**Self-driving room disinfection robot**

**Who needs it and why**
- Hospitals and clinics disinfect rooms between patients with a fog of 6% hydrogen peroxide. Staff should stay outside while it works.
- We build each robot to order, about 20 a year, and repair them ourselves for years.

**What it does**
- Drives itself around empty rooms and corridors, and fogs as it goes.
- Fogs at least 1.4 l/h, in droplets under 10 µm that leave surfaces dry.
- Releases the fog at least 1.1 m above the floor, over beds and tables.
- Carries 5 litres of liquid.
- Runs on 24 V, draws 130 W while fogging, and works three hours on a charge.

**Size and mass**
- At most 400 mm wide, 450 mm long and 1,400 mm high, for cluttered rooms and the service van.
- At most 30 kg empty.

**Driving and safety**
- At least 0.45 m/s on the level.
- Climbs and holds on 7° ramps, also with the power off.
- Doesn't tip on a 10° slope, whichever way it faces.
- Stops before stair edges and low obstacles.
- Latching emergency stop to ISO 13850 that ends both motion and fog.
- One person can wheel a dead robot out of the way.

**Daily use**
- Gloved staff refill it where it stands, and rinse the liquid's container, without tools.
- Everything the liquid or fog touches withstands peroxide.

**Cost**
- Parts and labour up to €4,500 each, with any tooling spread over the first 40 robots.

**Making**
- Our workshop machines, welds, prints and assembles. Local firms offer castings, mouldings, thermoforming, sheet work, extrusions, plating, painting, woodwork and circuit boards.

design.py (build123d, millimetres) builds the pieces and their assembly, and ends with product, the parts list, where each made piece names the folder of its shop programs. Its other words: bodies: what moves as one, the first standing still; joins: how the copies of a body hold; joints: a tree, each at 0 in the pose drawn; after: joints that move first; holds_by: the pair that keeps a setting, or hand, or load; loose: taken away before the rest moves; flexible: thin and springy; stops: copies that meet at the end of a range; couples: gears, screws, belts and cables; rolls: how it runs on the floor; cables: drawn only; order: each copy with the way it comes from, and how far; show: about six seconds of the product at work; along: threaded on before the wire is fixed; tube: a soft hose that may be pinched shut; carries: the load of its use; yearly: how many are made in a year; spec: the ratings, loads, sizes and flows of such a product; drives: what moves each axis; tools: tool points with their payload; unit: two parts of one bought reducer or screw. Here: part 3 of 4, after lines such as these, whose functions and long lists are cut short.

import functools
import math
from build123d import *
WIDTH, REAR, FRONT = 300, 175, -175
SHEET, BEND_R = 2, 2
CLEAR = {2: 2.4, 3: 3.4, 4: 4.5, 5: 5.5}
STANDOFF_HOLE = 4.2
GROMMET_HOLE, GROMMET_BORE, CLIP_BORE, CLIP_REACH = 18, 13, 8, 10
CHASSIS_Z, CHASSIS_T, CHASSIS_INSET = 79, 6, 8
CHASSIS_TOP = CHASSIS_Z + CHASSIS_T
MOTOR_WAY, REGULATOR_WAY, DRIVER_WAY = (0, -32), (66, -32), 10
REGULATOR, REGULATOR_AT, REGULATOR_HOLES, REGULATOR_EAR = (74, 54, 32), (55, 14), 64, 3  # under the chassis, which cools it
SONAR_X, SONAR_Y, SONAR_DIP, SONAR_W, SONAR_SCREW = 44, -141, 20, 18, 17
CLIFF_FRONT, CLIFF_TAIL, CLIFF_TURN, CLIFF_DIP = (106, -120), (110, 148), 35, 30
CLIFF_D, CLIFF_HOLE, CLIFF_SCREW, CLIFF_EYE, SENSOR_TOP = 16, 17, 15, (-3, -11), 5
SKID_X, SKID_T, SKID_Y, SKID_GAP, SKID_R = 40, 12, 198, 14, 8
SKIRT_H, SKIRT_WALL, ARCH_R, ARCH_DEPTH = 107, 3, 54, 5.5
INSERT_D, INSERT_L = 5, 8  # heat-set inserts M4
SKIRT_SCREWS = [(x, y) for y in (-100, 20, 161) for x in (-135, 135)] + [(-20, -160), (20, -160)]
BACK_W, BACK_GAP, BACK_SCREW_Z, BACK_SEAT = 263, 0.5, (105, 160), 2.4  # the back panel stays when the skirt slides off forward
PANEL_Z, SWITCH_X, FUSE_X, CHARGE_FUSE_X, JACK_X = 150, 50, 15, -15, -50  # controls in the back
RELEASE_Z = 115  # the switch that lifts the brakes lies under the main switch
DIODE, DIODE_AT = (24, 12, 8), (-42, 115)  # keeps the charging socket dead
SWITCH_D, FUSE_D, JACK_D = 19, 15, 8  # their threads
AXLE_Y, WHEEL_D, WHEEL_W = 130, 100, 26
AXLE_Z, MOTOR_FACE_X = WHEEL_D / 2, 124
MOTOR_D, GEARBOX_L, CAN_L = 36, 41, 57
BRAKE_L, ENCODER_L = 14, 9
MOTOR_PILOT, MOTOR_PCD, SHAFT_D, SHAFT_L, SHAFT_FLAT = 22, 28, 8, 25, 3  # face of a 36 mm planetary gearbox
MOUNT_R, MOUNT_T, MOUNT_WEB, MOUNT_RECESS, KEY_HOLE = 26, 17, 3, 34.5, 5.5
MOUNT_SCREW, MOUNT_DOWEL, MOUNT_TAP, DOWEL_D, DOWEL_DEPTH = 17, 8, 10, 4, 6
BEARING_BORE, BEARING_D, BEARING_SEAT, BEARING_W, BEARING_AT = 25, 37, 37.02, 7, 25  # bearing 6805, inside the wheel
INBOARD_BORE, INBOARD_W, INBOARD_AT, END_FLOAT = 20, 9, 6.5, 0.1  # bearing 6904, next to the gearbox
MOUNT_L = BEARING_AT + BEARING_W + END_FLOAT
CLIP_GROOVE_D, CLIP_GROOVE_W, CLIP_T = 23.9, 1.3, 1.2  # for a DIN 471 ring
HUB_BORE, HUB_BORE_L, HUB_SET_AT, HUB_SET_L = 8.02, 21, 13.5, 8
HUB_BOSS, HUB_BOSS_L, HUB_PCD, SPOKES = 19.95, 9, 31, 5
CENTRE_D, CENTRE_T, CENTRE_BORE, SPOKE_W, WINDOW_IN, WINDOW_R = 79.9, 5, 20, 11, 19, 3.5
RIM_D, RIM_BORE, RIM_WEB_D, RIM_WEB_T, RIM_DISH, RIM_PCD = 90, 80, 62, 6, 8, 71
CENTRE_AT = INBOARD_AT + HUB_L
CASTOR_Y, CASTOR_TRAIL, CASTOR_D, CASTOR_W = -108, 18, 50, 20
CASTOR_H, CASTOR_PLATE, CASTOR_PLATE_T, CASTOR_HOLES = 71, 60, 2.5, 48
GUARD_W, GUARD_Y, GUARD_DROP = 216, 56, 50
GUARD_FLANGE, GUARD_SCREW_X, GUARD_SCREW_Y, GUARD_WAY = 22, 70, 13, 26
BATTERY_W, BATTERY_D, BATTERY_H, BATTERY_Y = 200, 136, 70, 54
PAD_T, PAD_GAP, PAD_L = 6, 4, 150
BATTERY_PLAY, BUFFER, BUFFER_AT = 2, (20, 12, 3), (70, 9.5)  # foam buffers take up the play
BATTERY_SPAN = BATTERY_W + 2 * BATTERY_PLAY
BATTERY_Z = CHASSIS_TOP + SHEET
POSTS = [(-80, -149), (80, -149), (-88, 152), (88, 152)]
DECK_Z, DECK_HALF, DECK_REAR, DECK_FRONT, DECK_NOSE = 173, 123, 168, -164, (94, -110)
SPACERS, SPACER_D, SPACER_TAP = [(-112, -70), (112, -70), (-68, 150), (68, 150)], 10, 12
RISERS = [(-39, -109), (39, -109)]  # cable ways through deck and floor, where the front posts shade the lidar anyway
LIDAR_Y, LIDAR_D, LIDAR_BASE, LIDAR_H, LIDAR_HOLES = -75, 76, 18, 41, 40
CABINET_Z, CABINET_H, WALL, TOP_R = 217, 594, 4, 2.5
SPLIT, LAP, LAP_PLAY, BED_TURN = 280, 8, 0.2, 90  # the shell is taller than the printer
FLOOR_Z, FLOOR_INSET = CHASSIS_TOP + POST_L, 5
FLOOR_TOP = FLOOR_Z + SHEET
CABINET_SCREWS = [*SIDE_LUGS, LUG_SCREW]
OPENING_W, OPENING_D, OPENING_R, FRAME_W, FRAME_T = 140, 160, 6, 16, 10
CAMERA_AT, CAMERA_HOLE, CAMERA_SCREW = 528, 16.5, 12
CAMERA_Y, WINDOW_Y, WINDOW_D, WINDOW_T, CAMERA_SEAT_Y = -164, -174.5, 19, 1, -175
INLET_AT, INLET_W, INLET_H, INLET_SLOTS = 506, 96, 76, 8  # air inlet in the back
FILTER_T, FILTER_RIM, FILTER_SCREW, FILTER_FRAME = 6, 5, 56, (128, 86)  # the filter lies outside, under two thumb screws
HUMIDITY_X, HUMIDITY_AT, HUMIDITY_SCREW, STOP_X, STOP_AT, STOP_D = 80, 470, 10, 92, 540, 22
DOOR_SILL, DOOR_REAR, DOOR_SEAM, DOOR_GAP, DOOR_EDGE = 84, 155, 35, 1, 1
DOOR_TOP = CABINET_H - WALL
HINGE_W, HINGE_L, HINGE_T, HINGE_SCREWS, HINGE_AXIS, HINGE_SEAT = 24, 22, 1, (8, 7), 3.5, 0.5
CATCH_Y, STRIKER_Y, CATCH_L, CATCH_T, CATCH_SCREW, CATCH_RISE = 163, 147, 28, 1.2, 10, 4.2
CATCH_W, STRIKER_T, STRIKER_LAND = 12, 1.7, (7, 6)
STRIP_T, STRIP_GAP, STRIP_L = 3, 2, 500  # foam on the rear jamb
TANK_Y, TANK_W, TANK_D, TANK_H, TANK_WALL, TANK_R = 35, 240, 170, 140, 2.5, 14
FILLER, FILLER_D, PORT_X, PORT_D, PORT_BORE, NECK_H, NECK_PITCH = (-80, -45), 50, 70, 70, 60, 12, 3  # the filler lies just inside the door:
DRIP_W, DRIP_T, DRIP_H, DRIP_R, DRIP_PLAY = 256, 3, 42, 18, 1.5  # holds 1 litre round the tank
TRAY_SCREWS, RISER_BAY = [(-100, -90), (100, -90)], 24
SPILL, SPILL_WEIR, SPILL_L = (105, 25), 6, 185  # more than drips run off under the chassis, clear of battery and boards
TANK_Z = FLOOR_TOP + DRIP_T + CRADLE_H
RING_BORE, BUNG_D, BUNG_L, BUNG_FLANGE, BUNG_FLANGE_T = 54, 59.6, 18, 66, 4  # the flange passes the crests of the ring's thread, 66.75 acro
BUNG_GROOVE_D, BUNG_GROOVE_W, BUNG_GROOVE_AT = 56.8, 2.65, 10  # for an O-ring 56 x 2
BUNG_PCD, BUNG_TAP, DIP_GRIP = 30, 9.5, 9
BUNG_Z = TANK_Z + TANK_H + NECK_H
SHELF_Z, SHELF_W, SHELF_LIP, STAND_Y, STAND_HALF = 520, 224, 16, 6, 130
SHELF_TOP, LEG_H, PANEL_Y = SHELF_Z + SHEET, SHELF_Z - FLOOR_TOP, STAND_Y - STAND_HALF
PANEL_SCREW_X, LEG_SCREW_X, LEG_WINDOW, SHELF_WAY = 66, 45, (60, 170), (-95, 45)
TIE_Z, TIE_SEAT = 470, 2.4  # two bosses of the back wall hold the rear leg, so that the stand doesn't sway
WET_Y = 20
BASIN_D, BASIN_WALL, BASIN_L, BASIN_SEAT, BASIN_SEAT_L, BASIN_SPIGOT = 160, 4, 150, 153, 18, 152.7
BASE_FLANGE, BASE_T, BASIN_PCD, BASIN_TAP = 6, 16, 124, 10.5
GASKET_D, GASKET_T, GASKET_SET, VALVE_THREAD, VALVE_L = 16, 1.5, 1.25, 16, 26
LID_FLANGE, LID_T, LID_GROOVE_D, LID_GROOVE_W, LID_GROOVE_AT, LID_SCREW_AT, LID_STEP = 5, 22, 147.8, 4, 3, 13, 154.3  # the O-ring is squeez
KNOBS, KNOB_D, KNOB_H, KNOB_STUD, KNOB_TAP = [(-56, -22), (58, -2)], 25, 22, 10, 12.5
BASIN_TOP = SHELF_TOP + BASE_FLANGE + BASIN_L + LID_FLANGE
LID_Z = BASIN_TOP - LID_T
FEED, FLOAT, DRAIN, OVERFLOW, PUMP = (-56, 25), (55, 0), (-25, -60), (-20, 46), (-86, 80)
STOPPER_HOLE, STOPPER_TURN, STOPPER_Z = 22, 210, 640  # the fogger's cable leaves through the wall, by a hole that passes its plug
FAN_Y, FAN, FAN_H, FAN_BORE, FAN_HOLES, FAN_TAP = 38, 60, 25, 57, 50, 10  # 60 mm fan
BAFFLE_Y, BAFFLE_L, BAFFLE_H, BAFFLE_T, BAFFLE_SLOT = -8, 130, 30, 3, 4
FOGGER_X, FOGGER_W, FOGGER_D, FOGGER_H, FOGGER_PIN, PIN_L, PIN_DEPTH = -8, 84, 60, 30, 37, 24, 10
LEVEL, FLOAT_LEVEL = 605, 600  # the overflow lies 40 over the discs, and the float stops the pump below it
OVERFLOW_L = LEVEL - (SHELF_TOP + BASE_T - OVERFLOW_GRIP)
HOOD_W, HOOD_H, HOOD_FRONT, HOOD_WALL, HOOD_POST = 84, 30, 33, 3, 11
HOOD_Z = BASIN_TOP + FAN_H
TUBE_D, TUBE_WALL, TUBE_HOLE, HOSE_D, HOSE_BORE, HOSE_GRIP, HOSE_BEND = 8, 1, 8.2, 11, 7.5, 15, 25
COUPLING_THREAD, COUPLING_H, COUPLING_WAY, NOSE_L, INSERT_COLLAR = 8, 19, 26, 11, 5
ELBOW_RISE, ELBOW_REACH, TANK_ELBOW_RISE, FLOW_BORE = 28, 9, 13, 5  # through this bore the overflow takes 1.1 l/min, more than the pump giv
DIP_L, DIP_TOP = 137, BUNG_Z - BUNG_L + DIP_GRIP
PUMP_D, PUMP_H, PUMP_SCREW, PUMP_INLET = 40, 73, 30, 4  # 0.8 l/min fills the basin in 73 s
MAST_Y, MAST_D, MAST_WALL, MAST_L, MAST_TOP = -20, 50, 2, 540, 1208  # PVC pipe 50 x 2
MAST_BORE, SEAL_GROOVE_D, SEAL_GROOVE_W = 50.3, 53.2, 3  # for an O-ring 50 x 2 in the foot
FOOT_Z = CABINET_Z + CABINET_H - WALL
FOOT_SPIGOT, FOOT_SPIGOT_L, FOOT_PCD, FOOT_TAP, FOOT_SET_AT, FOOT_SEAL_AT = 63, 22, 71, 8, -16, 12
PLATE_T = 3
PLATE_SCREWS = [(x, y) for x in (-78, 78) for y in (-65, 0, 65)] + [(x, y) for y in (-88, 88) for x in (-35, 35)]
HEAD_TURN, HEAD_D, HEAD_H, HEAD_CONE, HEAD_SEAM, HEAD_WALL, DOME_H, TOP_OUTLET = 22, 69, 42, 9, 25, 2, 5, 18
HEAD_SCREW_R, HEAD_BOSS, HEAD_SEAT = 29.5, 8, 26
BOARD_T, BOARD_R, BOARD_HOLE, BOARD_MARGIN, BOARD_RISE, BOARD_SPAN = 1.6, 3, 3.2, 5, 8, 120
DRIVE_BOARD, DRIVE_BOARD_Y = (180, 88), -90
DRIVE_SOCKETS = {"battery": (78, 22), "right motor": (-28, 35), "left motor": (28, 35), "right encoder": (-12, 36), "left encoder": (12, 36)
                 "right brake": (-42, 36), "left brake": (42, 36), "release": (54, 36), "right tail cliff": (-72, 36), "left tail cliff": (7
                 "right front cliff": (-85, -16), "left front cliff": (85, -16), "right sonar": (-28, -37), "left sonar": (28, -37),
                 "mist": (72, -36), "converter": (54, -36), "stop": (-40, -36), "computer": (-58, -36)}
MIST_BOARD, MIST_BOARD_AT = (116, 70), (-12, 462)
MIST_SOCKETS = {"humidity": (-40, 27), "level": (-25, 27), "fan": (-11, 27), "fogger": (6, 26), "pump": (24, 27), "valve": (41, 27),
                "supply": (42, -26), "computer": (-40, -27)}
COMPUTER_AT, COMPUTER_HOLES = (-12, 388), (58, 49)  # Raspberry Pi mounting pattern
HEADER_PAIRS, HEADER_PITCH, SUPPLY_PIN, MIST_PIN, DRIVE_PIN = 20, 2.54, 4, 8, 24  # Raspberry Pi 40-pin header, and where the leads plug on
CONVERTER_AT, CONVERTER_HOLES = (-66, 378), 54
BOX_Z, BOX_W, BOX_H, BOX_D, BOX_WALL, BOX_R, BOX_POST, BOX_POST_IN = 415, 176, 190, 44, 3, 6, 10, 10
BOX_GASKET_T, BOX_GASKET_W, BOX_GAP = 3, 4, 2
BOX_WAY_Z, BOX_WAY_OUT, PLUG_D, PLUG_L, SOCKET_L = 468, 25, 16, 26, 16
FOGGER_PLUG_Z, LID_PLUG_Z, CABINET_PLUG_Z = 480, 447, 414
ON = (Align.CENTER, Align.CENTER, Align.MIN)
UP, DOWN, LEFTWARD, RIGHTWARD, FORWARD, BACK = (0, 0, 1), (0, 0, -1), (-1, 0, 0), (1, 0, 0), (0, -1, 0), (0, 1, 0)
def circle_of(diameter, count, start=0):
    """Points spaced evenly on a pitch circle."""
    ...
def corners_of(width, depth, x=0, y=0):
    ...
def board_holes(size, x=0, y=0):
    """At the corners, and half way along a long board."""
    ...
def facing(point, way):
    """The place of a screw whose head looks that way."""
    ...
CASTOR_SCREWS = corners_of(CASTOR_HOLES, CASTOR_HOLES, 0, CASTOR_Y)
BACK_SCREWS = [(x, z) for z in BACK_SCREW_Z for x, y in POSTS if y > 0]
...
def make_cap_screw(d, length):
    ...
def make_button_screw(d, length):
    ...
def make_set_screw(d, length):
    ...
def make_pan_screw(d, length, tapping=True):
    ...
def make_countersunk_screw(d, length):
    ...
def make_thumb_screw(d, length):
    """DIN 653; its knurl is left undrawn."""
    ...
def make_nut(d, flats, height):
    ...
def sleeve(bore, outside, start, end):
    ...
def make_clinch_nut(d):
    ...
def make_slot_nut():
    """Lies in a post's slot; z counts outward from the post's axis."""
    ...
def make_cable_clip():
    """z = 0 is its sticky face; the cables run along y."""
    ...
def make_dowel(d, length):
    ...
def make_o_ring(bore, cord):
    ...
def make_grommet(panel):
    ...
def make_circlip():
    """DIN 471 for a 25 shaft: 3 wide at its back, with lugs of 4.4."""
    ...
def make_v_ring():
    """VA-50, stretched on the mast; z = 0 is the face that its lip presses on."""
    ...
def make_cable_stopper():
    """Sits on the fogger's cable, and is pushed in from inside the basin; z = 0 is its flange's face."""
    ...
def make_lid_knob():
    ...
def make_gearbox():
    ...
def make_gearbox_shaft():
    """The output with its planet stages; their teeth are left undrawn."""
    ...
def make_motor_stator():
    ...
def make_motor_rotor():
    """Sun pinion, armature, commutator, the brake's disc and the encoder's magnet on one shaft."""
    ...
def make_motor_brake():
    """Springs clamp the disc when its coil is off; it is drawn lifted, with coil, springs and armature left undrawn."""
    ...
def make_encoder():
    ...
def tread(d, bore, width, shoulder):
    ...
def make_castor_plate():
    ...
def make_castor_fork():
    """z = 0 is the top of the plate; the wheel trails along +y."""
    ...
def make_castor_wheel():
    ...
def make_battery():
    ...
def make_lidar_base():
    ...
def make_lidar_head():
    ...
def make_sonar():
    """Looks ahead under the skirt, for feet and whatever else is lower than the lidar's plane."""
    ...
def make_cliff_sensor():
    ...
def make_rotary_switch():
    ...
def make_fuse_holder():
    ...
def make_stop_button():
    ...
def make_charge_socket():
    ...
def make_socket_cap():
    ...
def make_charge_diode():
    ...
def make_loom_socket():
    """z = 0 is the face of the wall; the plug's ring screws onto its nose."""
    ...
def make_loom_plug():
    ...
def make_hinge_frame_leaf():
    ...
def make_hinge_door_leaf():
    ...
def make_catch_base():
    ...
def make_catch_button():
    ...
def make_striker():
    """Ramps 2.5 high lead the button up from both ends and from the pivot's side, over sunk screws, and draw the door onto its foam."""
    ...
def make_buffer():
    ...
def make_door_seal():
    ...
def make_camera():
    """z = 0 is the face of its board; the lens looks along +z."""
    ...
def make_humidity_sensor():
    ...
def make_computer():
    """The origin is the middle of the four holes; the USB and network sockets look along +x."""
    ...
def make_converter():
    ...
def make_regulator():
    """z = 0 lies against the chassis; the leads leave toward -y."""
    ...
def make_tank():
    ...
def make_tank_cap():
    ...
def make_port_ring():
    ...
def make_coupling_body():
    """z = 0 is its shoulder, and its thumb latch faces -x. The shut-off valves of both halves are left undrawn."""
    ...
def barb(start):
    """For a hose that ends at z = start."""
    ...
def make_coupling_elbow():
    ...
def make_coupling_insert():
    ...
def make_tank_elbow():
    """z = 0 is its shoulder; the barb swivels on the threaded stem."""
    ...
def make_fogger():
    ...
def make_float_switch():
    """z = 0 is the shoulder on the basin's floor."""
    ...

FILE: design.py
def make_drain_valve():
    """z = 0 is the shoulder under the basin; a coupling screws into its lower end."""
    bore, port = FLOW_BORE / 2, BUNG_TAP - VALVE_L
    with BuildPart() as valve:
        revolve(half_section((bore, VALVE_THREAD), (5, VALVE_THREAD), (5, 0), (7, 0), (7, -6), (11, -6), (11, -VALVE_L), (5, -VALVE_L), (5, port), (bore, port)))
        with Locations((0, 0, -6)):
            add(make_nut(10, 17, 6))
        with Locations((0, -12, -18)):
            Box(10, 8, 12)
    return valve.part


def make_pump():
    """z = 0 stands on the shelf; a coupling screws into the inlet, from below."""
    with BuildPart() as pump:
        with BuildSketch():
            SlotCenterToCenter(2 * PUMP_SCREW, 14, rotation=90)
            with Locations((0, -PUMP_SCREW), (0, PUMP_SCREW)):
                Circle(CLEAR[4] / 2, mode=Mode.SUBTRACT)
        extrude(amount=3)
        revolve(half_section((0, -PUMP_INLET), (GASKET_D / 2, -PUMP_INLET), (GASKET_D / 2, 0), (PUMP_D / 2, 0), (PUMP_D / 2, PUMP_H - 22), (10, PUMP_H - 18), (10, PUMP_H), (0, PUMP_H)))
        add(barb(PUMP_H))
        Hole(FLOW_BORE / 2)
        with Locations((0, 0, -PUMP_INLET)):
            Cylinder(5, BUNG_TAP, align=ON, mode=Mode.SUBTRACT)
        with Locations((0, -PUMP_D / 2, 38)):
            Box(12, 8, 10)
    return pump.part


def make_fan_frame():
    with BuildPart() as frame:
        with BuildSketch():
            RectangleRounded(FAN, FAN, 4)
            Circle(FAN_BORE / 2, mode=Mode.SUBTRACT)
            with Locations(*corners_of(FAN_HOLES, FAN_HOLES)):
                Circle(CLEAR[4] / 2, mode=Mode.SUBTRACT)
        extrude(amount=FAN_H)
        with PolarLocations(0, 2, 45, 180):
            Box(FAN_BORE + 2, 3, 2.5, align=ON)
        revolve(half_section((0, 0), (13, 0), (13, 3), (6, 3), (6, 14), (9, 14), (9, 18), (0, 18)))  # motor
    return frame.part


def make_fan_impeller():
    with BuildPart() as impeller:
        revolve(half_section((6.03, 3.05), (8, 3.05), (8, 4), (13, 4), (13, 22), (12, 23), (0, 23), (0, 18.5), (9.5, 18.5), (9.5, 13.95), (6.03, 13.95)))
        with Locations((0, 0, 13)), PolarLocations(19, 7):
            Box(16, 16, 1.2, rotation=(50, 0, 0))
    return impeller.part


def hose(run, rise):
    """From an elbow's barb along x, round a bend, and up or down onto another barb."""
    bend = math.copysign(HOSE_BEND, rise)
    with BuildPart() as tube:
        with BuildLine(Plane.XZ):
            Line((ELBOW_REACH, 0), (run - HOSE_BEND, 0))
            TangentArc((run - HOSE_BEND, 0), (run, bend), tangent=(1, 0))
            Line((run, bend), (run, rise))
        with BuildSketch(Plane.YZ.offset(ELBOW_REACH)):
            Circle(HOSE_D / 2)
            Circle(HOSE_BORE / 2, mode=Mode.SUBTRACT)
        sweep()
    return tube.part


TANK_PORT_Z, FEED_Z = BUNG_Z + BUNG_FLANGE_T + GASKET_SET, BASIN_TOP + GASKET_SET
HANGING = [(*DRAIN, SHELF_TOP - VALVE_L - 2 * GASKET_SET), (*OVERFLOW, SHELF_TOP - GASKET_SET), (*PUMP, SHELF_TOP - PUMP_INLET - GASKET_SET)]  # the couplings under the shelf
HOSE_STARTS = [*[TANK_PORT_Z + TANK_ELBOW_RISE] * 3, FEED_Z + ELBOW_RISE]
HOSE_STOPS = [*[z - COUPLING_H - INSERT_COLLAR for _, _, z in HANGING], SHELF_TOP + PUMP_H]


def make_hose(k):
    """The drain, overflow, suction or feed hose."""
    return hose(math.dist(*HOSE_WAYS[k]), HOSE_STOPS[k] - HOSE_STARTS[k])


def make_hose_clip():
    with BuildPart() as clip:
        add(sleeve(HOSE_D - 0.4, HOSE_D + 0.8, -3, 3))
        with Locations((-HOSE_D / 2, 0)):
            Box(3, 4, 6, align=(Align.MAX, Align.CENTER, Align.CENTER))
    return clip.part


# ---------------------------------------------------------------- Places

AXLES = [Plane((-MOTOR_FACE_X, AXLE_Y, AXLE_Z), FORWARD, LEFTWARD).location, Plane((MOTOR_FACE_X, AXLE_Y, AXLE_Z), BACK, RIGHTWARD).location]
CABINET = Pos(0, 0, CABINET_Z)
CASTOR = Pos(0, CASTOR_Y, CASTOR_H)
CASTOR_AXLE = (0, CASTOR_Y + CASTOR_TRAIL, CASTOR_D / 2)
WET = Pos(0, WET_Y, 0)
HEAD = Pos(0, MAST_Y, MAST_TOP) * Rot(0, 0, HEAD_TURN)
TANK = Pos(0, TANK_Y, TANK_Z)
PORT = Pos(PORT_X, TANK_Y, BUNG_Z)
PANEL_FACE = Plane((0, PANEL_Y, 0), LEFTWARD, BACK).location
BOX = PANEL_FACE * Pos(0, BOX_Z)
REAR_FACE = BACK_FACE.location
INLET = CABINET * REAR_FACE * Pos(0, INLET_AT)
INSIDE_BACK = CABINET * BACK_WALL.location
DRIVE_BOARD_PLACE = Pos(0, DRIVE_BOARD_Y, CHASSIS_TOP + BOARD_RISE)
MIST_BOARD_PLACE = PANEL_FACE * Pos(*MIST_BOARD_AT, BOARD_RISE)
COMPUTER_PLACE = PANEL_FACE * Pos(*COMPUTER_AT, BOARD_RISE)
HINGES, CATCHES, STRIKERS = ([CABINET * seat.location for seat in seats] for seats in (HINGE_SEATS, CATCH_SEATS, STRIKER_SEATS))
COUPLINGS = [*[WET * Pos(*at) * Rot(180, 0, 0) for at in HANGING], WET * Pos(*FEED, FEED_Z)]
HOSES = [WET * Plane((*start, z), Vector(end) - Vector(start), UP).location for (start, end), z in zip(HOSE_WAYS, HOSE_STARTS)]
TANK_ELBOWS = [start * Pos(0, 0, -TANK_ELBOW_RISE) for start in HOSES[:3]]
CLIPS = [place for start, (_, end), z, stop in zip(HOSES, HOSE_WAYS, HOSE_STARTS, HOSE_STOPS)
         for place in (start * Pos(ELBOW_REACH + 7, 0) * Rot(0, 90, 0), WET * Pos(*end, stop + math.copysign(7, z - stop)))]
FOGGER_SOCKET, LID_SOCKET, CABINET_SOCKET = (BOX * place for place in BOX_SOCKETS)
STOPPER = WET * facing((0, 0, STOPPER_Z), STOPPER_WAY) * Pos(0, 0, BASIN_D / 2 - BASIN_WALL - 1.2)
ON_CHASSIS = Pos(0, 0, CHASSIS_TOP)

BUFFERS = [*[Plane((x, BATTERY_Y + s * (BATTERY_D / 2 + BATTERY_PLAY), BATTERY_Z + BUFFER_AT[1]), RIGHTWARD, (0, -s, 0)).location for s in (-1, 1) for x in (-BUFFER_AT[0], BUFFER_AT[0])],
           *[Plane((s * BATTERY_SPAN / 2, BATTERY_Y, BATTERY_Z + BATTERY_H / 2), BACK, (-s, 0, 0)).location for s in (-1, 1)]]
BASE_LANE, BASE_LANE_Z = 116, DECK_Z - CLIP_REACH
WALL_LANE, WALL_LANE_Z = WIDTH / 2 - WALL - CLIP_REACH, CABINET_Z + STOP_AT
ROOF_LANE, ROOF_LANE_Z, SHELF_LANE_Z = -135, FOOT_Z - CLIP_REACH, SHELF_Z - CLIP_REACH
CABLE_CLIPS = [*[Plane((BASE_LANE, y, DECK_Z), RIGHTWARD, DOWN).location for y in (0, 85)],
               *[Plane((x, SHELF_WAY[1], SHELF_Z), BACK, DOWN).location for x in (-30, 70)],
               *[Plane((x, ROOF_LANE, FOOT_Z), BACK, DOWN).location for x in (-70, 70)],
               *[Plane((WIDTH / 2 - WALL, y, WALL_LANE_Z), UP, LEFTWARD).location for y in (-60, 85)],
               *[Pos(s * BASE_LANE, y, CHASSIS_TOP) for s in (-1, 1) for y in (0, 95)]]


def above(points, z):
    return [Pos(x, y, z) for x, y in points]


def below(points, z):
    return [facing((x, y, z), DOWN) for x, y in points]


def each(places, piece):
    return [place * piece for place in places]


def within(frames, places):
    return [frame * place for frame in frames for place in places]


if __name__ == "__main__":
    m3x6, m3x10, m4x8, m4x10, m4x12, m5x16 = (make_button_screw(d, length) for d, length in ((3, 6), (3, 10), (4, 8), (4, 10), (4, 12), (5, 16)))
    tapping, clinch, grommet, insert = make_pan_screw(2.9, 9.5), make_clinch_nut(4), make_grommet(SHEET), sleeve(4, INSERT_D, -INSERT_L, 0)
    thumb, socket, plug, switch = make_thumb_screw(4, 10), make_loom_socket(), make_loom_plug(), make_rotary_switch()
    assembly = Compound(children=[
        Pos(0, 0, CHASSIS_Z) * make_chassis(),  # Chassis-1
        *each(above([MOTOR_WAY, REGULATOR_WAY], CHASSIS_Z), make_grommet(CHASSIS_T)),  # Chassis grommet
        *each([Plane((s * SKID_X - SKID_T / 2, 0, 0), BACK, RIGHTWARD).location for s in (-1, 1)], make_tail_skid()),  # Tail skid
        *each(above(SKID_SCREWS, CHASSIS_TOP), m5x16),  # Skid screw
        *each(within([ON_CHASSIS], SONARS), make_sonar()),  # Sonar
        *each(within([ON_CHASSIS], CLIFF_SENSORS), make_cliff_sensor()),  # Cliff sensor
        *each(above(SENSOR_SCREWS, CHASSIS_TOP + SHEET), m3x6),  # Sensor screw
        Pos(*REGULATOR_AT, CHASSIS_Z) * make_regulator(),  # Regulator-1

        *each(below(REGULATOR_SCREWS, CHASSIS_Z - REGULATOR_EAR), m4x8),  # Regulator screw
        *each(AXLES, make_motor_mount()),  # Motor mount
        *each(above(MOUNT_DOWELS, CHASSIS_Z - DOWEL_DEPTH), make_dowel(DOWEL_D, 10)),  # Mount dowel
        *each(above(MOUNT_SCREWS, CHASSIS_TOP), make_cap_screw(5, 12)),  # Mount screw
        *each(AXLES, make_gearbox()),  # Gearbox
        *each(AXLES, make_gearbox_shaft()),  # Gearbox shaft
        *each(within(AXLES, [Pos(0, 0, -GEARBOX_L)]), make_motor_stator()),  # Motor stator
        *each(within(AXLES, [Pos(0, 0, -GEARBOX_L)]), make_motor_rotor()),  # Motor rotor
        *each(within(AXLES, [Pos(0, 0, -GEARBOX_L - CAN_L)]), make_motor_brake()),  # Motor brake
        *each(within(AXLES, [Pos(0, 0, -GEARBOX_L - CAN_L - BRAKE_L)]), make_encoder()),  # Encoder
        *each(within(AXLES, above(circle_of(MOTOR_PCD, 4, 45), MOUNT_WEB)), make_cap_screw(3, 8)),  # Motor screw
        *each(within(AXLES, [Pos(0, 0, BEARING_AT)]), sleeve(29.2, BEARING_D, 0, BEARING_W)),  # Bearing outer ring
        *each(within(AXLES, [Pos(0, 0, BEARING_AT)]), sleeve(BEARING_BORE, 28.8, 0, BEARING_W)),  # Bearing inner ring
        *each(within(AXLES, [Pos(0, 0, INBOARD_AT)]), sleeve(28.56, BEARING_D, 0, INBOARD_W)),  # Inboard outer ring
        *each(within(AXLES, [Pos(0, 0, INBOARD_AT)]), sleeve(INBOARD_BORE, 28.5, 0, INBOARD_W)),  # Inboard inner ring
        *each(within(AXLES, [Pos(0, 0, BEARING_AT - CLIP_T)]), make_circlip()),  # Circlip
        *each(within(AXLES, [Pos(0, 0, MOUNT_L)]), make_bearing_retainer()),  # Bearing retainer
        *each(within(AXLES, above(RETAINER_SCREWS, MOUNT_L + SHEET)), m3x6),  # Retainer screw
        *each(within(AXLES, [Pos(0, 0, INBOARD_AT)]), make_hub()),  # Hub
        *each(within(AXLES, [facing(Vector(way) * (tip + HUB_SET_L) + Vector(0, 0, INBOARD_AT + HUB_SET_AT), way) for way, tip in zip(SET_SCREW_WAYS, (SHAFT_FLAT, SHAFT_D / 2))]),
              make_set_screw(5, HUB_SET_L)),  # Hub set screw
        *each(within(AXLES, [Pos(0, 0, CENTRE_AT)]), make_wheel_centre()),  # Wheel centre
        *each(within(AXLES, [Pos(0, 0, CENTRE_AT)]), make_rim()),  # Rim
        *each(within(AXLES, [Pos(0, 0, CENTRE_AT + RIM_DISH - WHEEL_W / 2)]), tread(WHEEL_D, RIM_D + 0.05, WHEEL_W, 2.5)),  # Tyre
        *each(within(AXLES, above(circle_of(RIM_PCD, SPOKES, 90), CENTRE_AT + CENTRE_T)), make_cap_screw(3, 10)),  # Rim screw
        *each(within(AXLES, above(circle_of(HUB_PCD, SPOKES, 90), CENTRE_AT + CENTRE_T)), m3x10),  # Wheel screw
        CASTOR * make_castor_riser(),  # Castor riser-1
        CASTOR * make_castor_plate(),  # Castor plate-1
        CASTOR * make_castor_fork(),  # Castor fork-1
        facing(CASTOR_AXLE, RIGHTWARD) * make_castor_wheel(),  # Castor wheel-1
        facing(CASTOR_AXLE, RIGHTWARD) * tread(CASTOR_D, 34, CASTOR_W, 4),  # Castor tyre-1
        *each(below(CASTOR_SCREWS, CASTOR_H - CASTOR_PLATE_T), m5x16),  # Castor screw
        Pos(0, GUARD_Y, CHASSIS_Z) * make_motor_guard(),  # Motor guard-1
        *each(below(GUARD_SCREWS, CHASSIS_Z - SHEET), m4x8),  # Guard screw
        Pos(0, BATTERY_Y, CHASSIS_TOP) * make_battery_tray(),  # Battery tray-1
        *each(BUFFERS, make_buffer()),  # Buffer
        Pos(0, BATTERY_Y, BATTERY_Z) * make_battery(),  # Battery-1
        Pos(0, BATTERY_Y, BATTERY_Z) * Rot(0, 0, 90) * make_battery_strap(),  # Battery strap-1
        Pos(0, BATTERY_Y, BATTERY_Z + BATTERY_H + PAD_GAP - PAD_T) * Rot(0, 0, 90) * make_strap_pad(),  # Strap pad-1
        *each(above(BATTERY_SCREWS, BATTERY_Z + SHEET), m4x10),  # Strap screw
        *each(above(board_holes(DRIVE_BOARD, 0, DRIVE_BOARD_Y), CHASSIS_Z), sleeve(3, STANDOFF_HOLE, 0, CHASSIS_T + BOARD_RISE)),  # Drive standoff
        DRIVE_BOARD_PLACE * make_drive_board(),  # Drive board-1
        *each(within([DRIVE_BOARD_PLACE], above(board_holes(DRIVE_BOARD), BOARD_T)) + within([MIST_BOARD_PLACE], above(board_holes(MIST_BOARD), BOARD_T)), m3x6),  # Board screw
        *each(above(POSTS, CHASSIS_TOP), make_post()),  # Post
        *each(below(POSTS, CHASSIS_Z) + above(POSTS, FLOOR_TOP), m5x16),  # Post screw
        *each(above(SPACERS, CHASSIS_TOP), make_deck_spacer()),  # Deck spacer
        *each(below(SPACERS, CHASSIS_Z) + above(SPACERS, DECK_Z + SHEET), m4x12),  # Spacer screw
        Pos(0, 0, CHASSIS_TOP) * make_skirt(),  # Skirt-1
        *each(below(SKIRT_SCREWS, CHASSIS_TOP), insert),  # Skirt insert
        *each(below(SKIRT_SCREWS, CHASSIS_Z), m4x12),  # Skirt screw
        *each([Plane((x, POSTS[-1][1], z), LEFTWARD, BACK).location for x, z in BACK_SCREWS], make_slot_nut()),  # Slot nut
        Plane((0, REAR, 0), RIGHTWARD, FORWARD).location * make_back_panel(),  # Back panel-1
        *each([facing((x, REAR - BACK_SEAT, z), BACK) for x, z in BACK_SCREWS], make_button_screw(4, 16)),  # Back screw
        REAR_FACE * Pos(-SWITCH_X, PANEL_Z) * switch,  # Main switch-1
        REAR_FACE * Pos(-SWITCH_X, RELEASE_Z) * switch,  # Release switch-1
        *each([facing((SWITCH_X, REAR - SKIRT_WALL, z), FORWARD) for z in (PANEL_Z, RELEASE_Z)], make_nut(SWITCH_D, 22, 3)),  # Switch nut
        REAR_FACE * Pos(-FUSE_X, PANEL_Z) * make_fuse_holder(),  # Fuse holder-1
        REAR_FACE * Pos(-CHARGE_FUSE_X, PANEL_Z) * make_fuse_holder(),  # Charging fuse holder-1
        *each([facing((x, REAR - SKIRT_WALL, PANEL_Z), FORWARD) for x in (FUSE_X, CHARGE_FUSE_X)], make_nut(FUSE_D, 19, 3)),  # Fuse holder nut
        Plane((DIODE_AT[0], REAR - SKIRT_WALL, DIODE_AT[1]), RIGHTWARD, FORWARD).location * make_charge_diode(),  # Charging diode-1
        REAR_FACE * Pos(-JACK_X, PANEL_Z) * make_charge_socket(),  # Charging socket-1
        REAR_FACE * Pos(-JACK_X, PANEL_Z) * make_socket_cap(),  # Socket cap-1
        facing((JACK_X, REAR - SKIRT_WALL, PANEL_Z), FORWARD) * make_nut(JACK_D, 13, 4),  # Socket nut-1
        Pos(0, 0, DECK_Z) * make_deck(),  # Deck-1
        Pos(0, LIDAR_Y, DECK_Z + SHEET) * make_lidar_base(),  # Lidar base-1
        Pos(0, LIDAR_Y, DECK_Z + SHEET + LIDAR_BASE) * make_lidar_head(),  # Lidar head-1
        *each(below(corners_of(LIDAR_HOLES, LIDAR_HOLES, 0, LIDAR_Y), DECK_Z), m3x6),  # Lidar screw
        *each([facing((0, GUARD_Y, CHASSIS_Z - GUARD_WAY), BACK), *above(RISERS, DECK_Z), *above(RISERS, FLOOR_Z), Pos(*SHELF_WAY, SHELF_Z)], grommet),  # Grommet
        Pos(0, 0, FLOOR_Z) * make_cabinet_floor(),  # Cabinet floor-1
        *each(below(FLOOR_NUTS, FLOOR_Z), clinch),  # Floor nut
        Pos(0, 0, FLOOR_TOP) * make_drip_tray(),  # Drip tray-1
        *each(above(TRAY_SCREWS, FLOOR_TOP + DRIP_H), make_cap_screw(4, 50)),  # Tray screw
        Pos(*SPILL, FLOOR_TOP + DRIP_T + SPILL_WEIR - SPILL_L) * make_spill_tube(),  # Spill tube-1
        TANK * make_tank(),  # Tank-1
        TANK * Pos(*FILLER, TANK_H + NECK_H) * make_tank_cap(),  # Tank cap-1
        PORT * make_bung(),  # Bung-1
        PORT * Pos(0, 0, BUNG_GROOVE_AT + BUNG_GROOVE_W / 2 - BUNG_L) * make_o_ring(56.4, 2),  # Bung seal-1
        PORT * Pos(0, 0, BUNG_FLANGE_T) * make_port_ring(),  # Port ring-1
        WET * Pos(*TANK_PORTS[2], DIP_TOP - DIP_L) * make_dip_tube(),  # Dip tube-1
        *each(COUPLINGS, make_coupling_body()),  # Coupling body
        *each(COUPLINGS[:3], make_coupling_insert()),  # Coupling insert
        HOSES[3] * Pos(0, 0, -ELBOW_RISE) * make_coupling_elbow(),  # Coupling elbow-1
        *each(TANK_ELBOWS, make_tank_elbow()),  # Tank elbow
        Pos(0, PANEL_Y, FLOOR_TOP) * Rot(0, 0, 180) * make_board_panel(),  # Board panel-1
        Pos(0, STAND_Y + STAND_HALF, FLOOR_TOP) * make_rear_leg(),  # Rear leg-1
        *each(below(SHELF_SCREWS, SHELF_Z - SHEET), clinch),  # Leg nut
        *each([facing((x, STAND_Y + STAND_HALF, z), FORWARD) for x, z in TIE_SCREWS], clinch),  # Tie nut
        *each([facing((x, REAR - TIE_SEAT, z), BACK) for x, z in TIE_SCREWS], make_button_screw(4, 40)),  # Tie screw
        *each(above(LEG_SCREWS, FLOOR_TOP + SHEET) + above(SHELF_SCREWS, SHELF_TOP), m4x8),  # Stand screw
        *each(within([PANEL_FACE], above(board_holes(MIST_BOARD, *MIST_BOARD_AT), -SHEET)), sleeve(3, STANDOFF_HOLE, 0, SHEET + BOARD_RISE)),  # Mist standoff
        MIST_BOARD_PLACE * make_mist_board(),  # Mist board-1
        *each(within([COMPUTER_PLACE], above(corners_of(*COMPUTER_HOLES), -SHEET - BOARD_RISE)), sleeve(2.5, STANDOFF_HOLE, 0, SHEET + BOARD_RISE)),  # Computer standoff
        COMPUTER_PLACE * make_computer(),  # Computer-1
        *each(within([COMPUTER_PLACE], above(corners_of(*COMPUTER_HOLES), BOARD_T)), make_button_screw(2.5, 6)),  # Computer screw
        PANEL_FACE * Pos(*CONVERTER_AT) * Rot(0, 0, 90) * make_converter(),  # Converter-1
        *each(within([PANEL_FACE], below(CONVERTER_SCREWS, -SHEET)), make_clinch_nut(3)),  # Converter nut
        *each(within([PANEL_FACE], above(CONVERTER_SCREWS, 3)), make_button_screw(3, 8)),  # Converter screw
        BOX * make_board_box(),  # Board box-1
        *each(within([BOX], below(BOX_SCREWS, -SHEET)), tapping),  # Box screw
        *each(within([BOX], above(BOX_SCREWS, BOX_D + BOX_GAP)), insert),  # Box insert
        *each(within([BOX], BOX_WAYS), make_grommet(BOX_WALL)),  # Box grommet
        FOGGER_SOCKET * socket,  # Fogger socket-1
        FOGGER_SOCKET * plug,  # Fogger plug-1
        LID_SOCKET * socket,  # Lid socket-1
        LID_SOCKET * plug,  # Lid plug-1
        CABINET_SOCKET * socket,  # Cabinet socket-1
        CABINET_SOCKET * plug,  # Cabinet plug-1
        *each(within([FOGGER_SOCKET, LID_SOCKET, CABINET_SOCKET], [facing((0, 0, -BOX_WALL), DOWN)]), make_nut(PLUG_D, 19, 3)),  # Loom nut
        BOX * Pos(0, 0, BOX_D) * make_box_gasket(),  # Box gasket-1
        BOX * Pos(0, 0, BOX_D + BOX_GAP) * make_box_lid(),  # Box lid-1
        *each(within([BOX], above(BOX_SCREWS, BOX_D + BOX_GAP + SHEET)), thumb),  # Box lid screw
        Pos(0, STAND_Y, SHELF_Z) * make_shelf(),  # Shelf-1
        WET * Pos(0, 0, SHELF_TOP) * make_basin_floor(),  # Basin floor-1
        WET * Pos(0, 0, SHELF_TOP + BASE_FLANGE) * make_basin_wall(),  # Basin wall-1
        *each(within([WET], below(circle_of(BASIN_PCD, 4, 45), SHELF_Z)), m4x10),  # Basin screw
        WET * Pos(*OVERFLOW, LEVEL - OVERFLOW_L) * make_overflow_tube(),  # Overflow tube-1
        *each(within([WET], [facing((*DRAIN, SHELF_TOP), DOWN), Pos(*FLOAT, SHELF_TOP + BASE_T)]) + within(COUPLINGS + TANK_ELBOWS, [Pos(0, 0, -GASKET_SET)]),
              sleeve(10, GASKET_D, 0, GASKET_T)),  # Port gasket
        WET * Pos(*DRAIN, SHELF_TOP - GASKET_SET) * Rot(0, 0, 90) * make_drain_valve(),  # Drain valve-1
        WET * Pos(FOGGER_X, 0, SHELF_TOP + BASE_T) * make_fogger(),  # Fogger-1
        *each(within([WET], above(FOGGER_PINS, SHELF_TOP + BASE_T - PIN_DEPTH)), make_dowel(DOWEL_D, PIN_L)),  # Fogger pin
        WET * Pos(0, 0, LID_Z) * make_basin_lid(),  # Basin lid-1
        WET * Pos(0, 0, LID_Z + LID_GROOVE_AT + LID_GROOVE_W / 2) * make_o_ring(LID_GROOVE_D - 0.2, 3),  # Lid seal-1
        *each([WET * facing(Vector(way) * BASIN_D / 2 + Vector(0, 0, LID_Z + LID_SCREW_AT), way) for way in LID_SCREW_WAYS], thumb),  # Lid screw
        WET * Pos(0, BAFFLE_Y, LID_Z + BAFFLE_SLOT - BAFFLE_H / 2) * make_baffle(),  # Baffle-1
        WET * Pos(*FLOAT, SHELF_TOP + BASE_T + GASKET_SET) * make_float_switch(),  # Float switch-1
        *each(within([WET], above(KNOBS, BASIN_TOP)), make_lid_knob()),  # Lid knob
        STOPPER * make_cable_stopper(),  # Cable stopper-1
        WET * Pos(0, FAN_Y, BASIN_TOP) * make_fan_frame(),  # Fan frame-1
        WET * Pos(0, FAN_Y, BASIN_TOP) * make_fan_impeller(),  # Fan impeller-1
        WET * Pos(0, FAN_Y, HOOD_Z) * make_fan_hood(),  # Fan hood-1
        *each(within([WET], above(FAN_SCREWS, HOOD_Z + HOOD_WALL)), make_cap_screw(4, 35)),  # Fan screw
        WET * Pos(*PUMP, SHELF_TOP) * make_pump(),  # Pump-1
        *each(within([WET], below(PUMP_SCREWS, SHELF_Z)), m4x12),  # Pump screw
        *each(within([WET], above(PUMP_SCREWS, SHELF_TOP + 3)), make_nut(4, 7, 5)),  # Pump nut
        HOSES[0] * make_hose(0),  # Drain hose-1
        HOSES[1] * make_hose(1),  # Overflow hose-1
        HOSES[2] * make_hose(2),  # Suction hose-1
        HOSES[3] * make_hose(3),  # Feed hose-1
        *each(CLIPS, make_hose_clip()),  # Hose clip
        CABINET * Rot(0, 0, -BED_TURN) * make_lower_cabinet(),  # Lower cabinet-1
        CABINET * Rot(0, 0, -BED_TURN) * make_upper_cabinet(),  # Upper cabinet-1
        *each(below(CABINET_SCREWS, FLOOR_TOP), insert),  # Cabinet insert
        *each(below(CABINET_SCREWS, FLOOR_Z), m4x8),  # Cabinet screw
        *each(CABLE_CLIPS, make_cable_clip()),  # Cable clip
        CABINET * facing((0, WINDOW_Y, CAMERA_AT), BACK) * make_camera_window(),  # Camera window-1
        CABINET * Plane((0, CAMERA_Y, CAMERA_AT), RIGHTWARD, FORWARD).location * make_camera(),  # Camera-1
        *each([CABINET * facing((x, CAMERA_SEAT_Y, z), FORWARD) for x, z in CAMERA_SCREWS], make_pan_screw(2, 16, tapping=False)),  # Camera screw
        *each([CABINET * facing((x, CAMERA_Y + BOARD_T, z), BACK) for x, z in CAMERA_SCREWS], make_nut(2, 4, 1.6)),  # Camera nut
        CABINET * MOUTH.location * make_hood_gasket(),  # Hood gasket-1
        INLET * make_air_filter(),  # Air filter-1
        INLET * Pos(0, 0, FILTER_RIM) * make_filter_frame(),  # Filter frame-1
        *each(within([INLET], above(FILTER_SCREWS, FILTER_RIM)), insert),  # Filter insert
        *each(within([INLET], above(FILTER_SCREWS, FILTER_RIM + SHEET)), thumb),  # Filter screw
        INSIDE_BACK * Pos(HUMIDITY_X, HUMIDITY_AT, FILTER_RIM + SHEET) * Rot(180, 0, 0) * make_humidity_sensor(),  # Humidity sensor-1
        *each(within([INSIDE_BACK], above(HUMIDITY_SCREWS, FILTER_RIM + SHEET)), make_pan_screw(2.9, 8)),  # Inlet screw
        CABINET * REAR_FACE * Pos(-STOP_X, STOP_AT) * make_stop_button(),  # Stop button-1
        INSIDE_BACK * Pos(STOP_X, STOP_AT) * make_nut(STOP_D, 26, 4),  # Stop button nut-1
        Pos(0, MAST_Y, FOOT_Z) * make_mast_plate(),  # Mast plate-1
        *each(within([Pos(0, MAST_Y)], below(PLATE_SCREWS, FOOT_Z + WALL - FRAME_T - PLATE_T)), tapping),  # Plate screw
        Pos(0, MAST_Y, FOOT_Z) * make_mast_foot(),  # Mast foot-1
        *each(within([Pos(0, MAST_Y)], below(circle_of(FOOT_PCD, 4, 45), FOOT_Z + WALL - FRAME_T - PLATE_T)), make_cap_screw(3, 16)),  # Foot screw
        facing((-MAST_D / 2 - 10, MAST_Y, FOOT_Z + FOOT_SET_AT), LEFTWARD) * make_thumb_screw(3, 10),  # Mast set screw-1
        Pos(0, MAST_Y, FOOT_Z + FOOT_SEAL_AT + SEAL_GROOVE_W / 2) * make_o_ring(MAST_D, 2),  # Mast seal-1
        Pos(0, MAST_Y, BASIN_TOP) * make_v_ring(),  # V-ring-1
        Pos(0, MAST_Y, MAST_TOP - MAST_L) * make_mast(),  # Mast-1
        HEAD * make_lower_head(),  # Lower head-1
        HEAD * make_upper_head(),  # Upper head-1
        *each(within([HEAD], above(HEAD_SCREWS, HEAD_SEAT)), make_pan_screw(2.2, 9.5)),  # Head screw
        CABINET * Pos(WALL + STRIP_GAP - WIDTH / 2, DOOR_REAR, (DOOR_SILL + DOOR_TOP) / 2) * make_door_seal(),  # Door seal-1
        CABINET * make_lower_door(),  # Lower door-1
        CABINET * make_upper_door(),  # Upper door-1
        *each(HINGES, make_hinge_frame_leaf()),  # Hinge frame leaf
        *each(HINGES, make_hinge_door_leaf()),  # Hinge door leaf
        *each(within(HINGES, above(hinge_holes(-1), HINGE_T)) + within(HINGES, above(hinge_holes(1), HINGE_T)), tapping),  # Hinge screw
        *each(CATCHES, make_catch_base()),  # Catch base
        *each(within(CATCHES, [Pos(0, 0, CATCH_RISE)]), make_catch_button()),  # Catch button
        *each(STRIKERS, make_striker()),  # Striker
        *each(within(STRIKERS, above(CATCH_HOLES, STRIKER_T)), make_countersunk_screw(3, 10)),  # Striker screw
        *each(within(CATCHES, above(CATCH_HOLES, CATCH_T)), tapping),  # Catch screw
    ])


# ---------------------------------------------------------------- Product


def copies(name, first, last=None):
    """Name-1 to Name-first, or Name-first to Name-last."""
    return [f"{name}-{k}" for k in (range(first, last + 1) if last else range(1, first + 1))]


def made(material, finish, *names):
    return {name: {"folder": name.lower().replace(" ", "_"), "material": material, "finish": finish} for name in names}


def standard(size, *names, **more):
    return {name: {"bought": size, **more} for name in names}


def stainless(size, *names):
    return standard(size, *names, finish="stainless steel", material="stainless steel 316")


def unit(description, **parts):
    """The parts of one bought unit, each as finish, material, grams and further words."""
    return {name.replace("_", " "): {"bought": description, "finish": finish, "material": material, "grams": grams, **(more[0] if more else {})}
            for name, (finish, material, grams, *more) in parts.items()}


def threads(male, d, pitch, start, end, places=((0, 0),)):
    return {"threads": [{"male": male, "d": d, "pitch": pitch, "from": [x, y, start], "to": [x, y, end]} for x, y in places]}


def put(names, way=None, travel=None, **more):
    return {"put": [names] if isinstance(names, str) else names, **({"from": list(way), "travel": travel} if way else {}), **more}


def group(name, *steps):
    return {"group": name, "steps": list(steps)}


def cable(d, colour, *corners):
    """A cable on the frame, with its corners rounded to more than three diameters."""
    points = [Vector(c) for c in corners]
    ways = [(b - a).normalized() for a, b in zip(points, points[1:])]
    through = [(points[0], ways[0])]
    for corner, before, after in zip(points[1:], ways, ways[1:]):
        reach = 3.2 * d * math.tan(math.radians(before.get_angle(after)) / 2)
        through += [(corner - before * reach, before), (corner + after * reach, after)]
    through.append((points[-1], ways[-1]))
    return {"d": d, "finish": f"{colour} rubber", "through": [["frame", [round(v, 2) for v in point], [round(v, 3) for v in way]] for point, way in through]}


def beside(corners, shift):
    """The corners of a cable that runs with others in a loom, so far from its middle at the start."""
    points, shift = [Vector(c) for c in corners], Vector(shift)
    ways = [(b - a).normalized() for a, b in zip(points, points[1:])]
    shifted = [points[0] + shift]
    for corner, before, after in zip(points[1:], ways, ways[1:]):
        mitre = shift - before * shift.dot(before + after) / before.dot(before + after)
        shift = mitre - after * mitre.dot(after)
        shifted.append(corner + mitre)
    return [*shifted, points[-1] + shift]

def drive_socket(name, rise=0, shift=0):
    x, y = DRIVE_SOCKETS[name]
    return tuple((DRIVE_BOARD_PLACE * Pos(x + shift, y, BOARD_T + rise)).position)


def mist_socket(name, rise=0, shift=0):
    x, y = MIST_SOCKETS[name]
    return tuple((MIST_BOARD_PLACE * Pos(x + shift, y, BOARD_T + rise)).position)


def header_pin(pin, y):
    """In line with a pair of pins on the computer's header."""
    return (-COMPUTER_AT[0] + ((HEADER_PAIRS - 1) / 2 - (pin - 1) // 2) * HEADER_PITCH, y, HEADER_Z)


def riser(side, dx, dy):
    """Up through the grommets of deck and floor, beside a front post."""
    x, y = RISERS[side]
    return [(x + dx, y + dy, DECK_Z - 18), (x + dx, y + dy, FLOOR_TOP + 18)]


def motor_leads(side, sign):
    """Power, brake and encoder leads run side by side, through the guard and up through the chassis."""
    leads, way_y, way_z = [], MOTOR_WAY[1], CHASSIS_Z - GUARD_WAY
    for socket, d, colour, x, out, lane, rise in (("motor", 4, "red", 32, 2.7, -2.7, 30), ("brake", 2.4, "blue", 19, 5.2, 0, 20), ("encoder", 3.5, "grey", 8, 2.7, 2.7, 42)):
        top = drive_socket(f"{side} {socket}", rise)
        leads.append(cable(d, colour, (sign * x, AXLE_Y - MOTOR_D / 2, AXLE_Z), (sign * x, AXLE_Y - 32, AXLE_Z + 2 * lane), (sign * out, GUARD_Y + 20, way_z + lane),
                           (sign * out, way_y + lane, way_z + lane), (sign * out, way_y + lane, top[2]), top, drive_socket(f"{side} {socket}")))
    return leads


def beside_battery(x):
    """Forward through the two clips on the chassis."""
    return [(x, 112, CHASSIS_TOP + CLIP_REACH), (x, -18, CHASSIS_TOP + CLIP_REACH)]


def sensor_leads(side, sign):
    """From the tops of the sonar and the two cliff sensors on one side."""
    leads = []
    for socket, (x, y), z, way in (("sonar", (SONAR_X, SONAR_Y - 4), 122, []), ("front cliff", CLIFF_FRONT, 122, []), ("tail cliff", CLIFF_TAIL, 106, beside_battery(sign * (BASE_LANE - 1.5)))):
        leads.append(cable(3, "grey", (sign * x, y, CHASSIS_TOP + SENSOR_TOP), (sign * x, y, z), *way, drive_socket(f"{side} {socket}", PLUG_ROOM), drive_socket(f"{side} {socket}")))
    return leads


def from_regulator(shift, z):
    """One of its two leads, up through the chassis to that height."""
    x, y = REGULATOR_WAY
    return [(x + shift, REGULATOR_AT[1] - REGULATOR[1] / 2, CHASSIS_Z - 20), (x + shift, y, CHASSIS_Z - 20), (x + shift, y, z)]


def fogger_lead():
    """From its plug through the stopper, and in a slack loop along the basin's front wall: with the lid off, the fogger lifts out over the rim."""
    outside, inside = (tuple((STOPPER * Pos(0, 0, z)).position) for z in (34, -20))
    loop = [(x, WET_Y + y, z) for x, y, z in ((0, -62, 636), (40, -48, 632), (40, -48, 585), (-10, -48, 596))]
    return cable(5, "black", (PLUG_X, WAY_Y, FOGGER_PLUG_Z), (PLUG_X - 17, WAY_Y, FOGGER_PLUG_Z), (PLUG_X - 17, WAY_Y, SHELF_Z + 30), outside, inside, *loop,
                 (*FOGGER_BOOT, LEVEL - 5), (*FOGGER_BOOT, SHELF_TOP + BASE_T + FOGGER_H + 6))


def from_mist_board(name, d, colour, rise, *corners, shift=0):
    return cable(d, colour, mist_socket(name, 0, shift), mist_socket(name, rise, shift), *corners)


def to_loom_socket(z, dy, dz):
    """In the box, to the back of one of its three sockets."""
    return [(SOCKET_L + 16 - BOX_W / 2, WAY_Y + dy, z + dz), (SOCKET_L - BOX_W / 2, WAY_Y + dy, z + dz)]


def out_of_box(dy, dz):
    """Through the grommet in the box's far wall."""
    return beside([(BOX_W / 2 - 18, WAY_Y, BOX_WAY_Z), (FAR_LANE, WAY_Y, BOX_WAY_Z), (FAR_LANE, WAY_Y + 40, BOX_WAY_Z + 20)], (0, dy, dz))


def cabinet_loom(dy, dz, end=108):
    """From the cabinet's plug up beside the hinges, across under the roof, and back along the far wall."""
    return beside([(PLUG_X, WAY_Y, CABINET_PLUG_Z), (PLUG_X - 16, WAY_Y, CABINET_PLUG_Z), (*CORNER_LANE, SHELF_Z), (*CORNER_LANE, ROOF_LANE_Z - 40), (-100, ROOF_LANE, ROOF_LANE_Z),
                   (105, ROOF_LANE, ROOF_LANE_Z), (WALL_LANE, -95, WALL_LANE_Z), (WALL_LANE, end, WALL_LANE_Z)], (0, dy, dz))


def stop_leads(sign):
    """One side of the stop loop: from the drive board to the box's socket, and from its plug to the button."""
    pin = sign * PIN_PITCH / 2
    *way, last = cabinet_loom(0, sign * 2.1)
    return [cable(2, "black", drive_socket("stop", 0, pin), drive_socket("stop", 24, pin), *riser(0, 3.5, pin), (RISERS[0][0] + 3.5, RISERS[0][1] + pin, BOX_FLOOR + 10),
                  (-50, WAY_Y + 7 + pin, BOX_FLOOR + 35), *to_loom_socket(CABINET_PLUG_Z, 2.5 + pin, -3)),
            cable(2, "black", *way, last, (STOP_X - sign * 5, 118, last.Z), (STOP_X - sign * 5, REAR - 38, WALL_LANE_Z))]


def level_lead(sign):
    """One of the float switch's two leads."""
    pin = sign * PIN_PITCH / 2
    *way, last = out_of_box(pin, 4)
    x, y, z = FLOAT[0], WET_Y + FLOAT[1] - pin, SHELF_Z - 18
    return from_mist_board("level", 1.6, "grey", 18, *way, last, (last.X, y, z), (x, y, z), (x, y, SHELF_TOP + GASKET_SET), shift=-pin)


def drive_steps(k, name, out):
    """Both bearings are pressed onto the hub behind the retainer, and slide into the mount with it."""
    inward = [-v for v in out]
    return [group(f"{name} hub", put(f"Hub-{k}"), put(f"Bearing retainer-{k}", inward, 35), put([f"Bearing outer ring-{k}", f"Bearing inner ring-{k}"], inward, 30), put(f"Circlip-{k}", inward, 25),
                  put([f"Inboard outer ring-{k}", f"Inboard inner ring-{k}"], inward, 15)),
            group(f"{name} drive", put(f"Motor mount-{k}"), put(copies("Mount dowel", 4)[k - 1::2], UP, 15),
                  put([f"{part}-{k}" for part in ("Gearbox", "Gearbox shaft", "Motor stator", "Motor rotor", "Motor brake", "Encoder")], inward, 40),
                  put(copies("Motor screw", 4 * k - 3, 4 * k), out, 45), put(f"@{name} hub", out, 35), put(copies("Retainer screw", 4 * k - 3, 4 * k), out, 30),
                  put(f"Hub set screw-{2 * k - 1}", DOWN, 45), put(f"Hub set screw-{2 * k}", (0, out[0], 0), 45)),
            put(f"@{name} drive", DOWN, 30),
            group(f"{name} wheel", put(f"Rim-{k}"), put(f"Tyre-{k}", out, 35), put(f"Wheel centre-{k}", out, 20), put(copies("Rim screw", 5 * k - 4, 5 * k), out, 25))]


def through_door(names, lift):
    return put(names, path=[[0, 0, lift], [-WIDTH, 0, 0]])


PLUG_ROOM, PIN_PITCH = 26, 2.5
LUG_Y, PACK_Y, PACK_Z = REAR - 36, BATTERY_Y + BATTERY_D / 2 + 5, BATTERY_Z + 32
BOX_FLOOR, WAY_Y, PLUG_X, FAR_LANE, CORNER_LANE = BOX_Z - BOX_H / 2 + BOX_WALL, PANEL_Y + BOX_WAY_OUT, -BOX_W / 2 - PLUG_L, 103, (-120, -124)
LOW_Y, HIGH_Y = mist_socket("supply", PLUG_ROOM)[1], mist_socket("supply", PLUG_ROOM + 6)[1]  # the two layers of leads in the box
USB_X, USB_Z, HEADER_Y, HEADER_Z = -COMPUTER_AT[0] - 54, COMPUTER_AT[1] - 19, PANEL_Y + BOARD_RISE + 10, COMPUTER_AT[1] + 24.5
SUPPLY_X, SUPPLY_Y, SUPPLY_Z = header_pin(SUPPLY_PIN, HEADER_Y)[0], -84, CONVERTER_AT[1] + 6
SERIAL_X, SERIAL_Y = -25, RISERS[0][1] - 2.5
DIODE_Y, FOGGER_BOOT = REAR - SKIRT_WALL - DIODE[2], (FOGGER_X + 8 - FOGGER_W / 2, WET_Y - 18)
HOSE_ENDS = [*[(f"{name} hose-1", f"Tank elbow-{k}", f"Coupling insert-{k}") for k, name in enumerate(("Drain", "Overflow", "Suction"), 1)], ("Feed hose-1", "Coupling elbow-1", "Pump-1")]
SIDES = [(1, "right", LEFTWARD), (2, "left", RIGHTWARD)]  # as the robot drives
HINGE_PIN = tuple((HINGES[0] * Pos(0, 0, HINGE_AXIS)).position)
OUT_BELOW = [0, 0, -CABINET_H]
NECK_THREADS = {"threads": [threads(True, d, NECK_PITCH, TANK_H + NECK_H, TANK_H, [place])["threads"][0] for place, d in ((FILLER, FILLER_D), ((PORT_X, 0), PORT_D))]}
LOOM_SOCKET = {"threads": [threads(True, PLUG_D, 1, *ends)["threads"][0] for ends in ((0, -10), (12, 3))]}
VALVE_THREADS = {"threads": threads(True, 10, 1.5, 0, VALVE_THREAD)["threads"] + threads(False, 10, 1.5, -VALVE_L, BUNG_TAP - VALVE_L)["threads"]}

product = {
    "name": "Mist disinfection robot",
    "yearly": 20,
    "pieces": {
        **made("PETG", "white plastic", "Skirt", "Back panel", "Lower cabinet", "Upper cabinet", "Lower door", "Upper door", "Mast plate"),
        **made("resin", "white plastic", "Lower head", "Upper head"),
        **made("PETG", "grey plastic", "Drip tray", "Board box", "Fan hood"),
        **made("mild steel S235", "black paint", "Chassis", "Deck", "Motor guard", "Battery tray", "Battery strap", "Cabinet floor", "Bearing retainer"),
        **made("mild steel S235", "light grey paint", "Rear leg", "Filter frame"),
        **made("aluminium 5052-H32", "light grey paint", "Board panel", "Box lid"),
        **made("stainless steel 304", "stainless steel", "Shelf"),
        **made("stainless steel 303", "blackened steel", "Hub"),
        **made("aluminium 6061-T6", "black anodised aluminium", "Motor mount", "Wheel centre", "Castor riser"),
        **made("aluminium 6061-T6", "aluminium", "Rim", "Deck spacer"),
        **made("aluminium 6063-T6", "aluminium", "Post"),
        **made("PVC", "white plastic", "Mast", "Mast foot"),
        **made("PVC", "grey plastic", "Basin floor", "Basin wall", "Basin lid", "Baffle", "Bung", "Dip tube", "Overflow tube"),
        **made("PVC", "dark grey plastic", "Spill tube"),
        **made("acetal (POM)", "black plastic", "Tail skid"),
        **made("acrylic", "clear", "Camera window"),
        **made("foam", "dark grey foam", "Strap pad", "Air filter", "Box gasket", "Hood gasket"),
        **made("FR4", "green plastic", "Drive board", "Mist board"),
        # Screws in metal threads take a medium thread locker.
        **standard("ISO4762 M3x8", "Motor screw"), **standard("ISO4762 M3x10", "Rim screw"), **standard("ISO4762 M5x12", "Mount screw"), **standard("ISO7380 M2.5x6", "Computer screw"),
        **standard("ISO7380 M3x6", "Board screw", "Lidar screw", "Sensor screw", "Retainer screw"), **standard("ISO7380 M3x8", "Converter screw"), **standard("ISO7380 M3x10", "Wheel screw"),
        **standard("ISO7380 M4x8", "Guard screw", "Regulator screw"), **standard("ISO7380 M4x12", "Skirt screw", "Spacer screw"), **standard("ISO7380 M4x16", "Back screw"),
        **standard("ISO7380 M5x16", "Post screw", "Castor screw", "Skid screw"), **standard("ISO7045 M2x16", "Camera screw", finish="blackened steel"), **standard("ISO4032 M2", "Camera nut"),
        **standard("ISO4035 M8x1", "Socket nut"), **standard("ISO4026 M5x8", "Hub set screw"), **standard("ISO2338 4x10", "Mount dowel"),
        **stainless("ISO4762 M3x16", "Foot screw"), **stainless("ISO4762 M4x35", "Fan screw"), **stainless("ISO7380 M4x8", "Stand screw", "Cabinet screw"), **stainless("ISO7380 M4x10", "Strap screw", "Basin screw"),
        **stainless("ISO7380 M4x12", "Pump screw"), **stainless("ISO10511 M4", "Pump nut"), **stainless("ISO4762 M4x50", "Tray screw"), **stainless("ISO2338 4x24", "Fogger pin"),
        **stainless("TAPPING 2.9x9.5", "Hinge screw", "Catch screw", "Plate screw", "Box screw"), **stainless("TAPPING 2.9x8", "Inlet screw"), **stainless("TAPPING 2.2x9.5", "Head screw"),
        **stainless("WOOD 3x10", "Striker screw"), **stainless("ISO7380 M4x40", "Tie screw"),
        **standard("DIN 653 knurled thumb screw M4x10", "Lid screw", "Box lid screw", "Filter screw", finish="stainless steel", material="stainless steel 316", grams=6, **threads(True, 4, 0.7, 0, -10)),
        **standard("DIN 653 knurled thumb screw M3x10", "Mast set screw", finish="stainless steel", material="stainless steel 316", grams=3, **threads(True, 3, 0.5, 0, -10)),
        **standard("CLINCH M4", "Floor nut", "Leg nut", "Tie nut"), **standard("CLINCH M3", "Converter nut"), **standard("INSERT M4x8", "Skirt insert", "Cabinet insert", "Box insert", "Filter insert"),
        **standard("STANDOFF M3x14", "Drive standoff"), **standard("STANDOFF M3x10", "Mist standoff"), **standard("STANDOFF M2.5x10", "Computer standoff"),
        **standard("BEARING 6805", "Bearing outer ring", "Bearing inner ring"), **standard("JACK 5.5x2.1", "Charging socket"),
        **standard("ORING 147x3", "Lid seal", material="silicone"), **standard("ORING 50x2", "Mast seal", material="rubber FKM"), **standard("ORING 56x2", "Bung seal", material="rubber FKM"),
        **unit("flat sealing washer 10 x 16 x 1.5", Port_gasket=("black rubber", "rubber FKM", 0.3)),
        **unit("silicone cable stopper for a 22 hole and a 5 mm cable", Cable_stopper=("white silicone", "silicone", 5)),
        **unit("mushroom knob 25 mm, polypropylene, with stainless stud M6 x 10", Lid_knob=("black plastic", "PP", 8, threads(True, 6, 1, 0, -KNOB_STUD))),
        **unit("deep-groove ball bearing 6904-2RS, 20 x 37 x 9", Inboard_outer_ring=("steel", "bearing steel 100Cr6", 22), Inboard_inner_ring=("steel", "bearing steel 100Cr6", 15)),
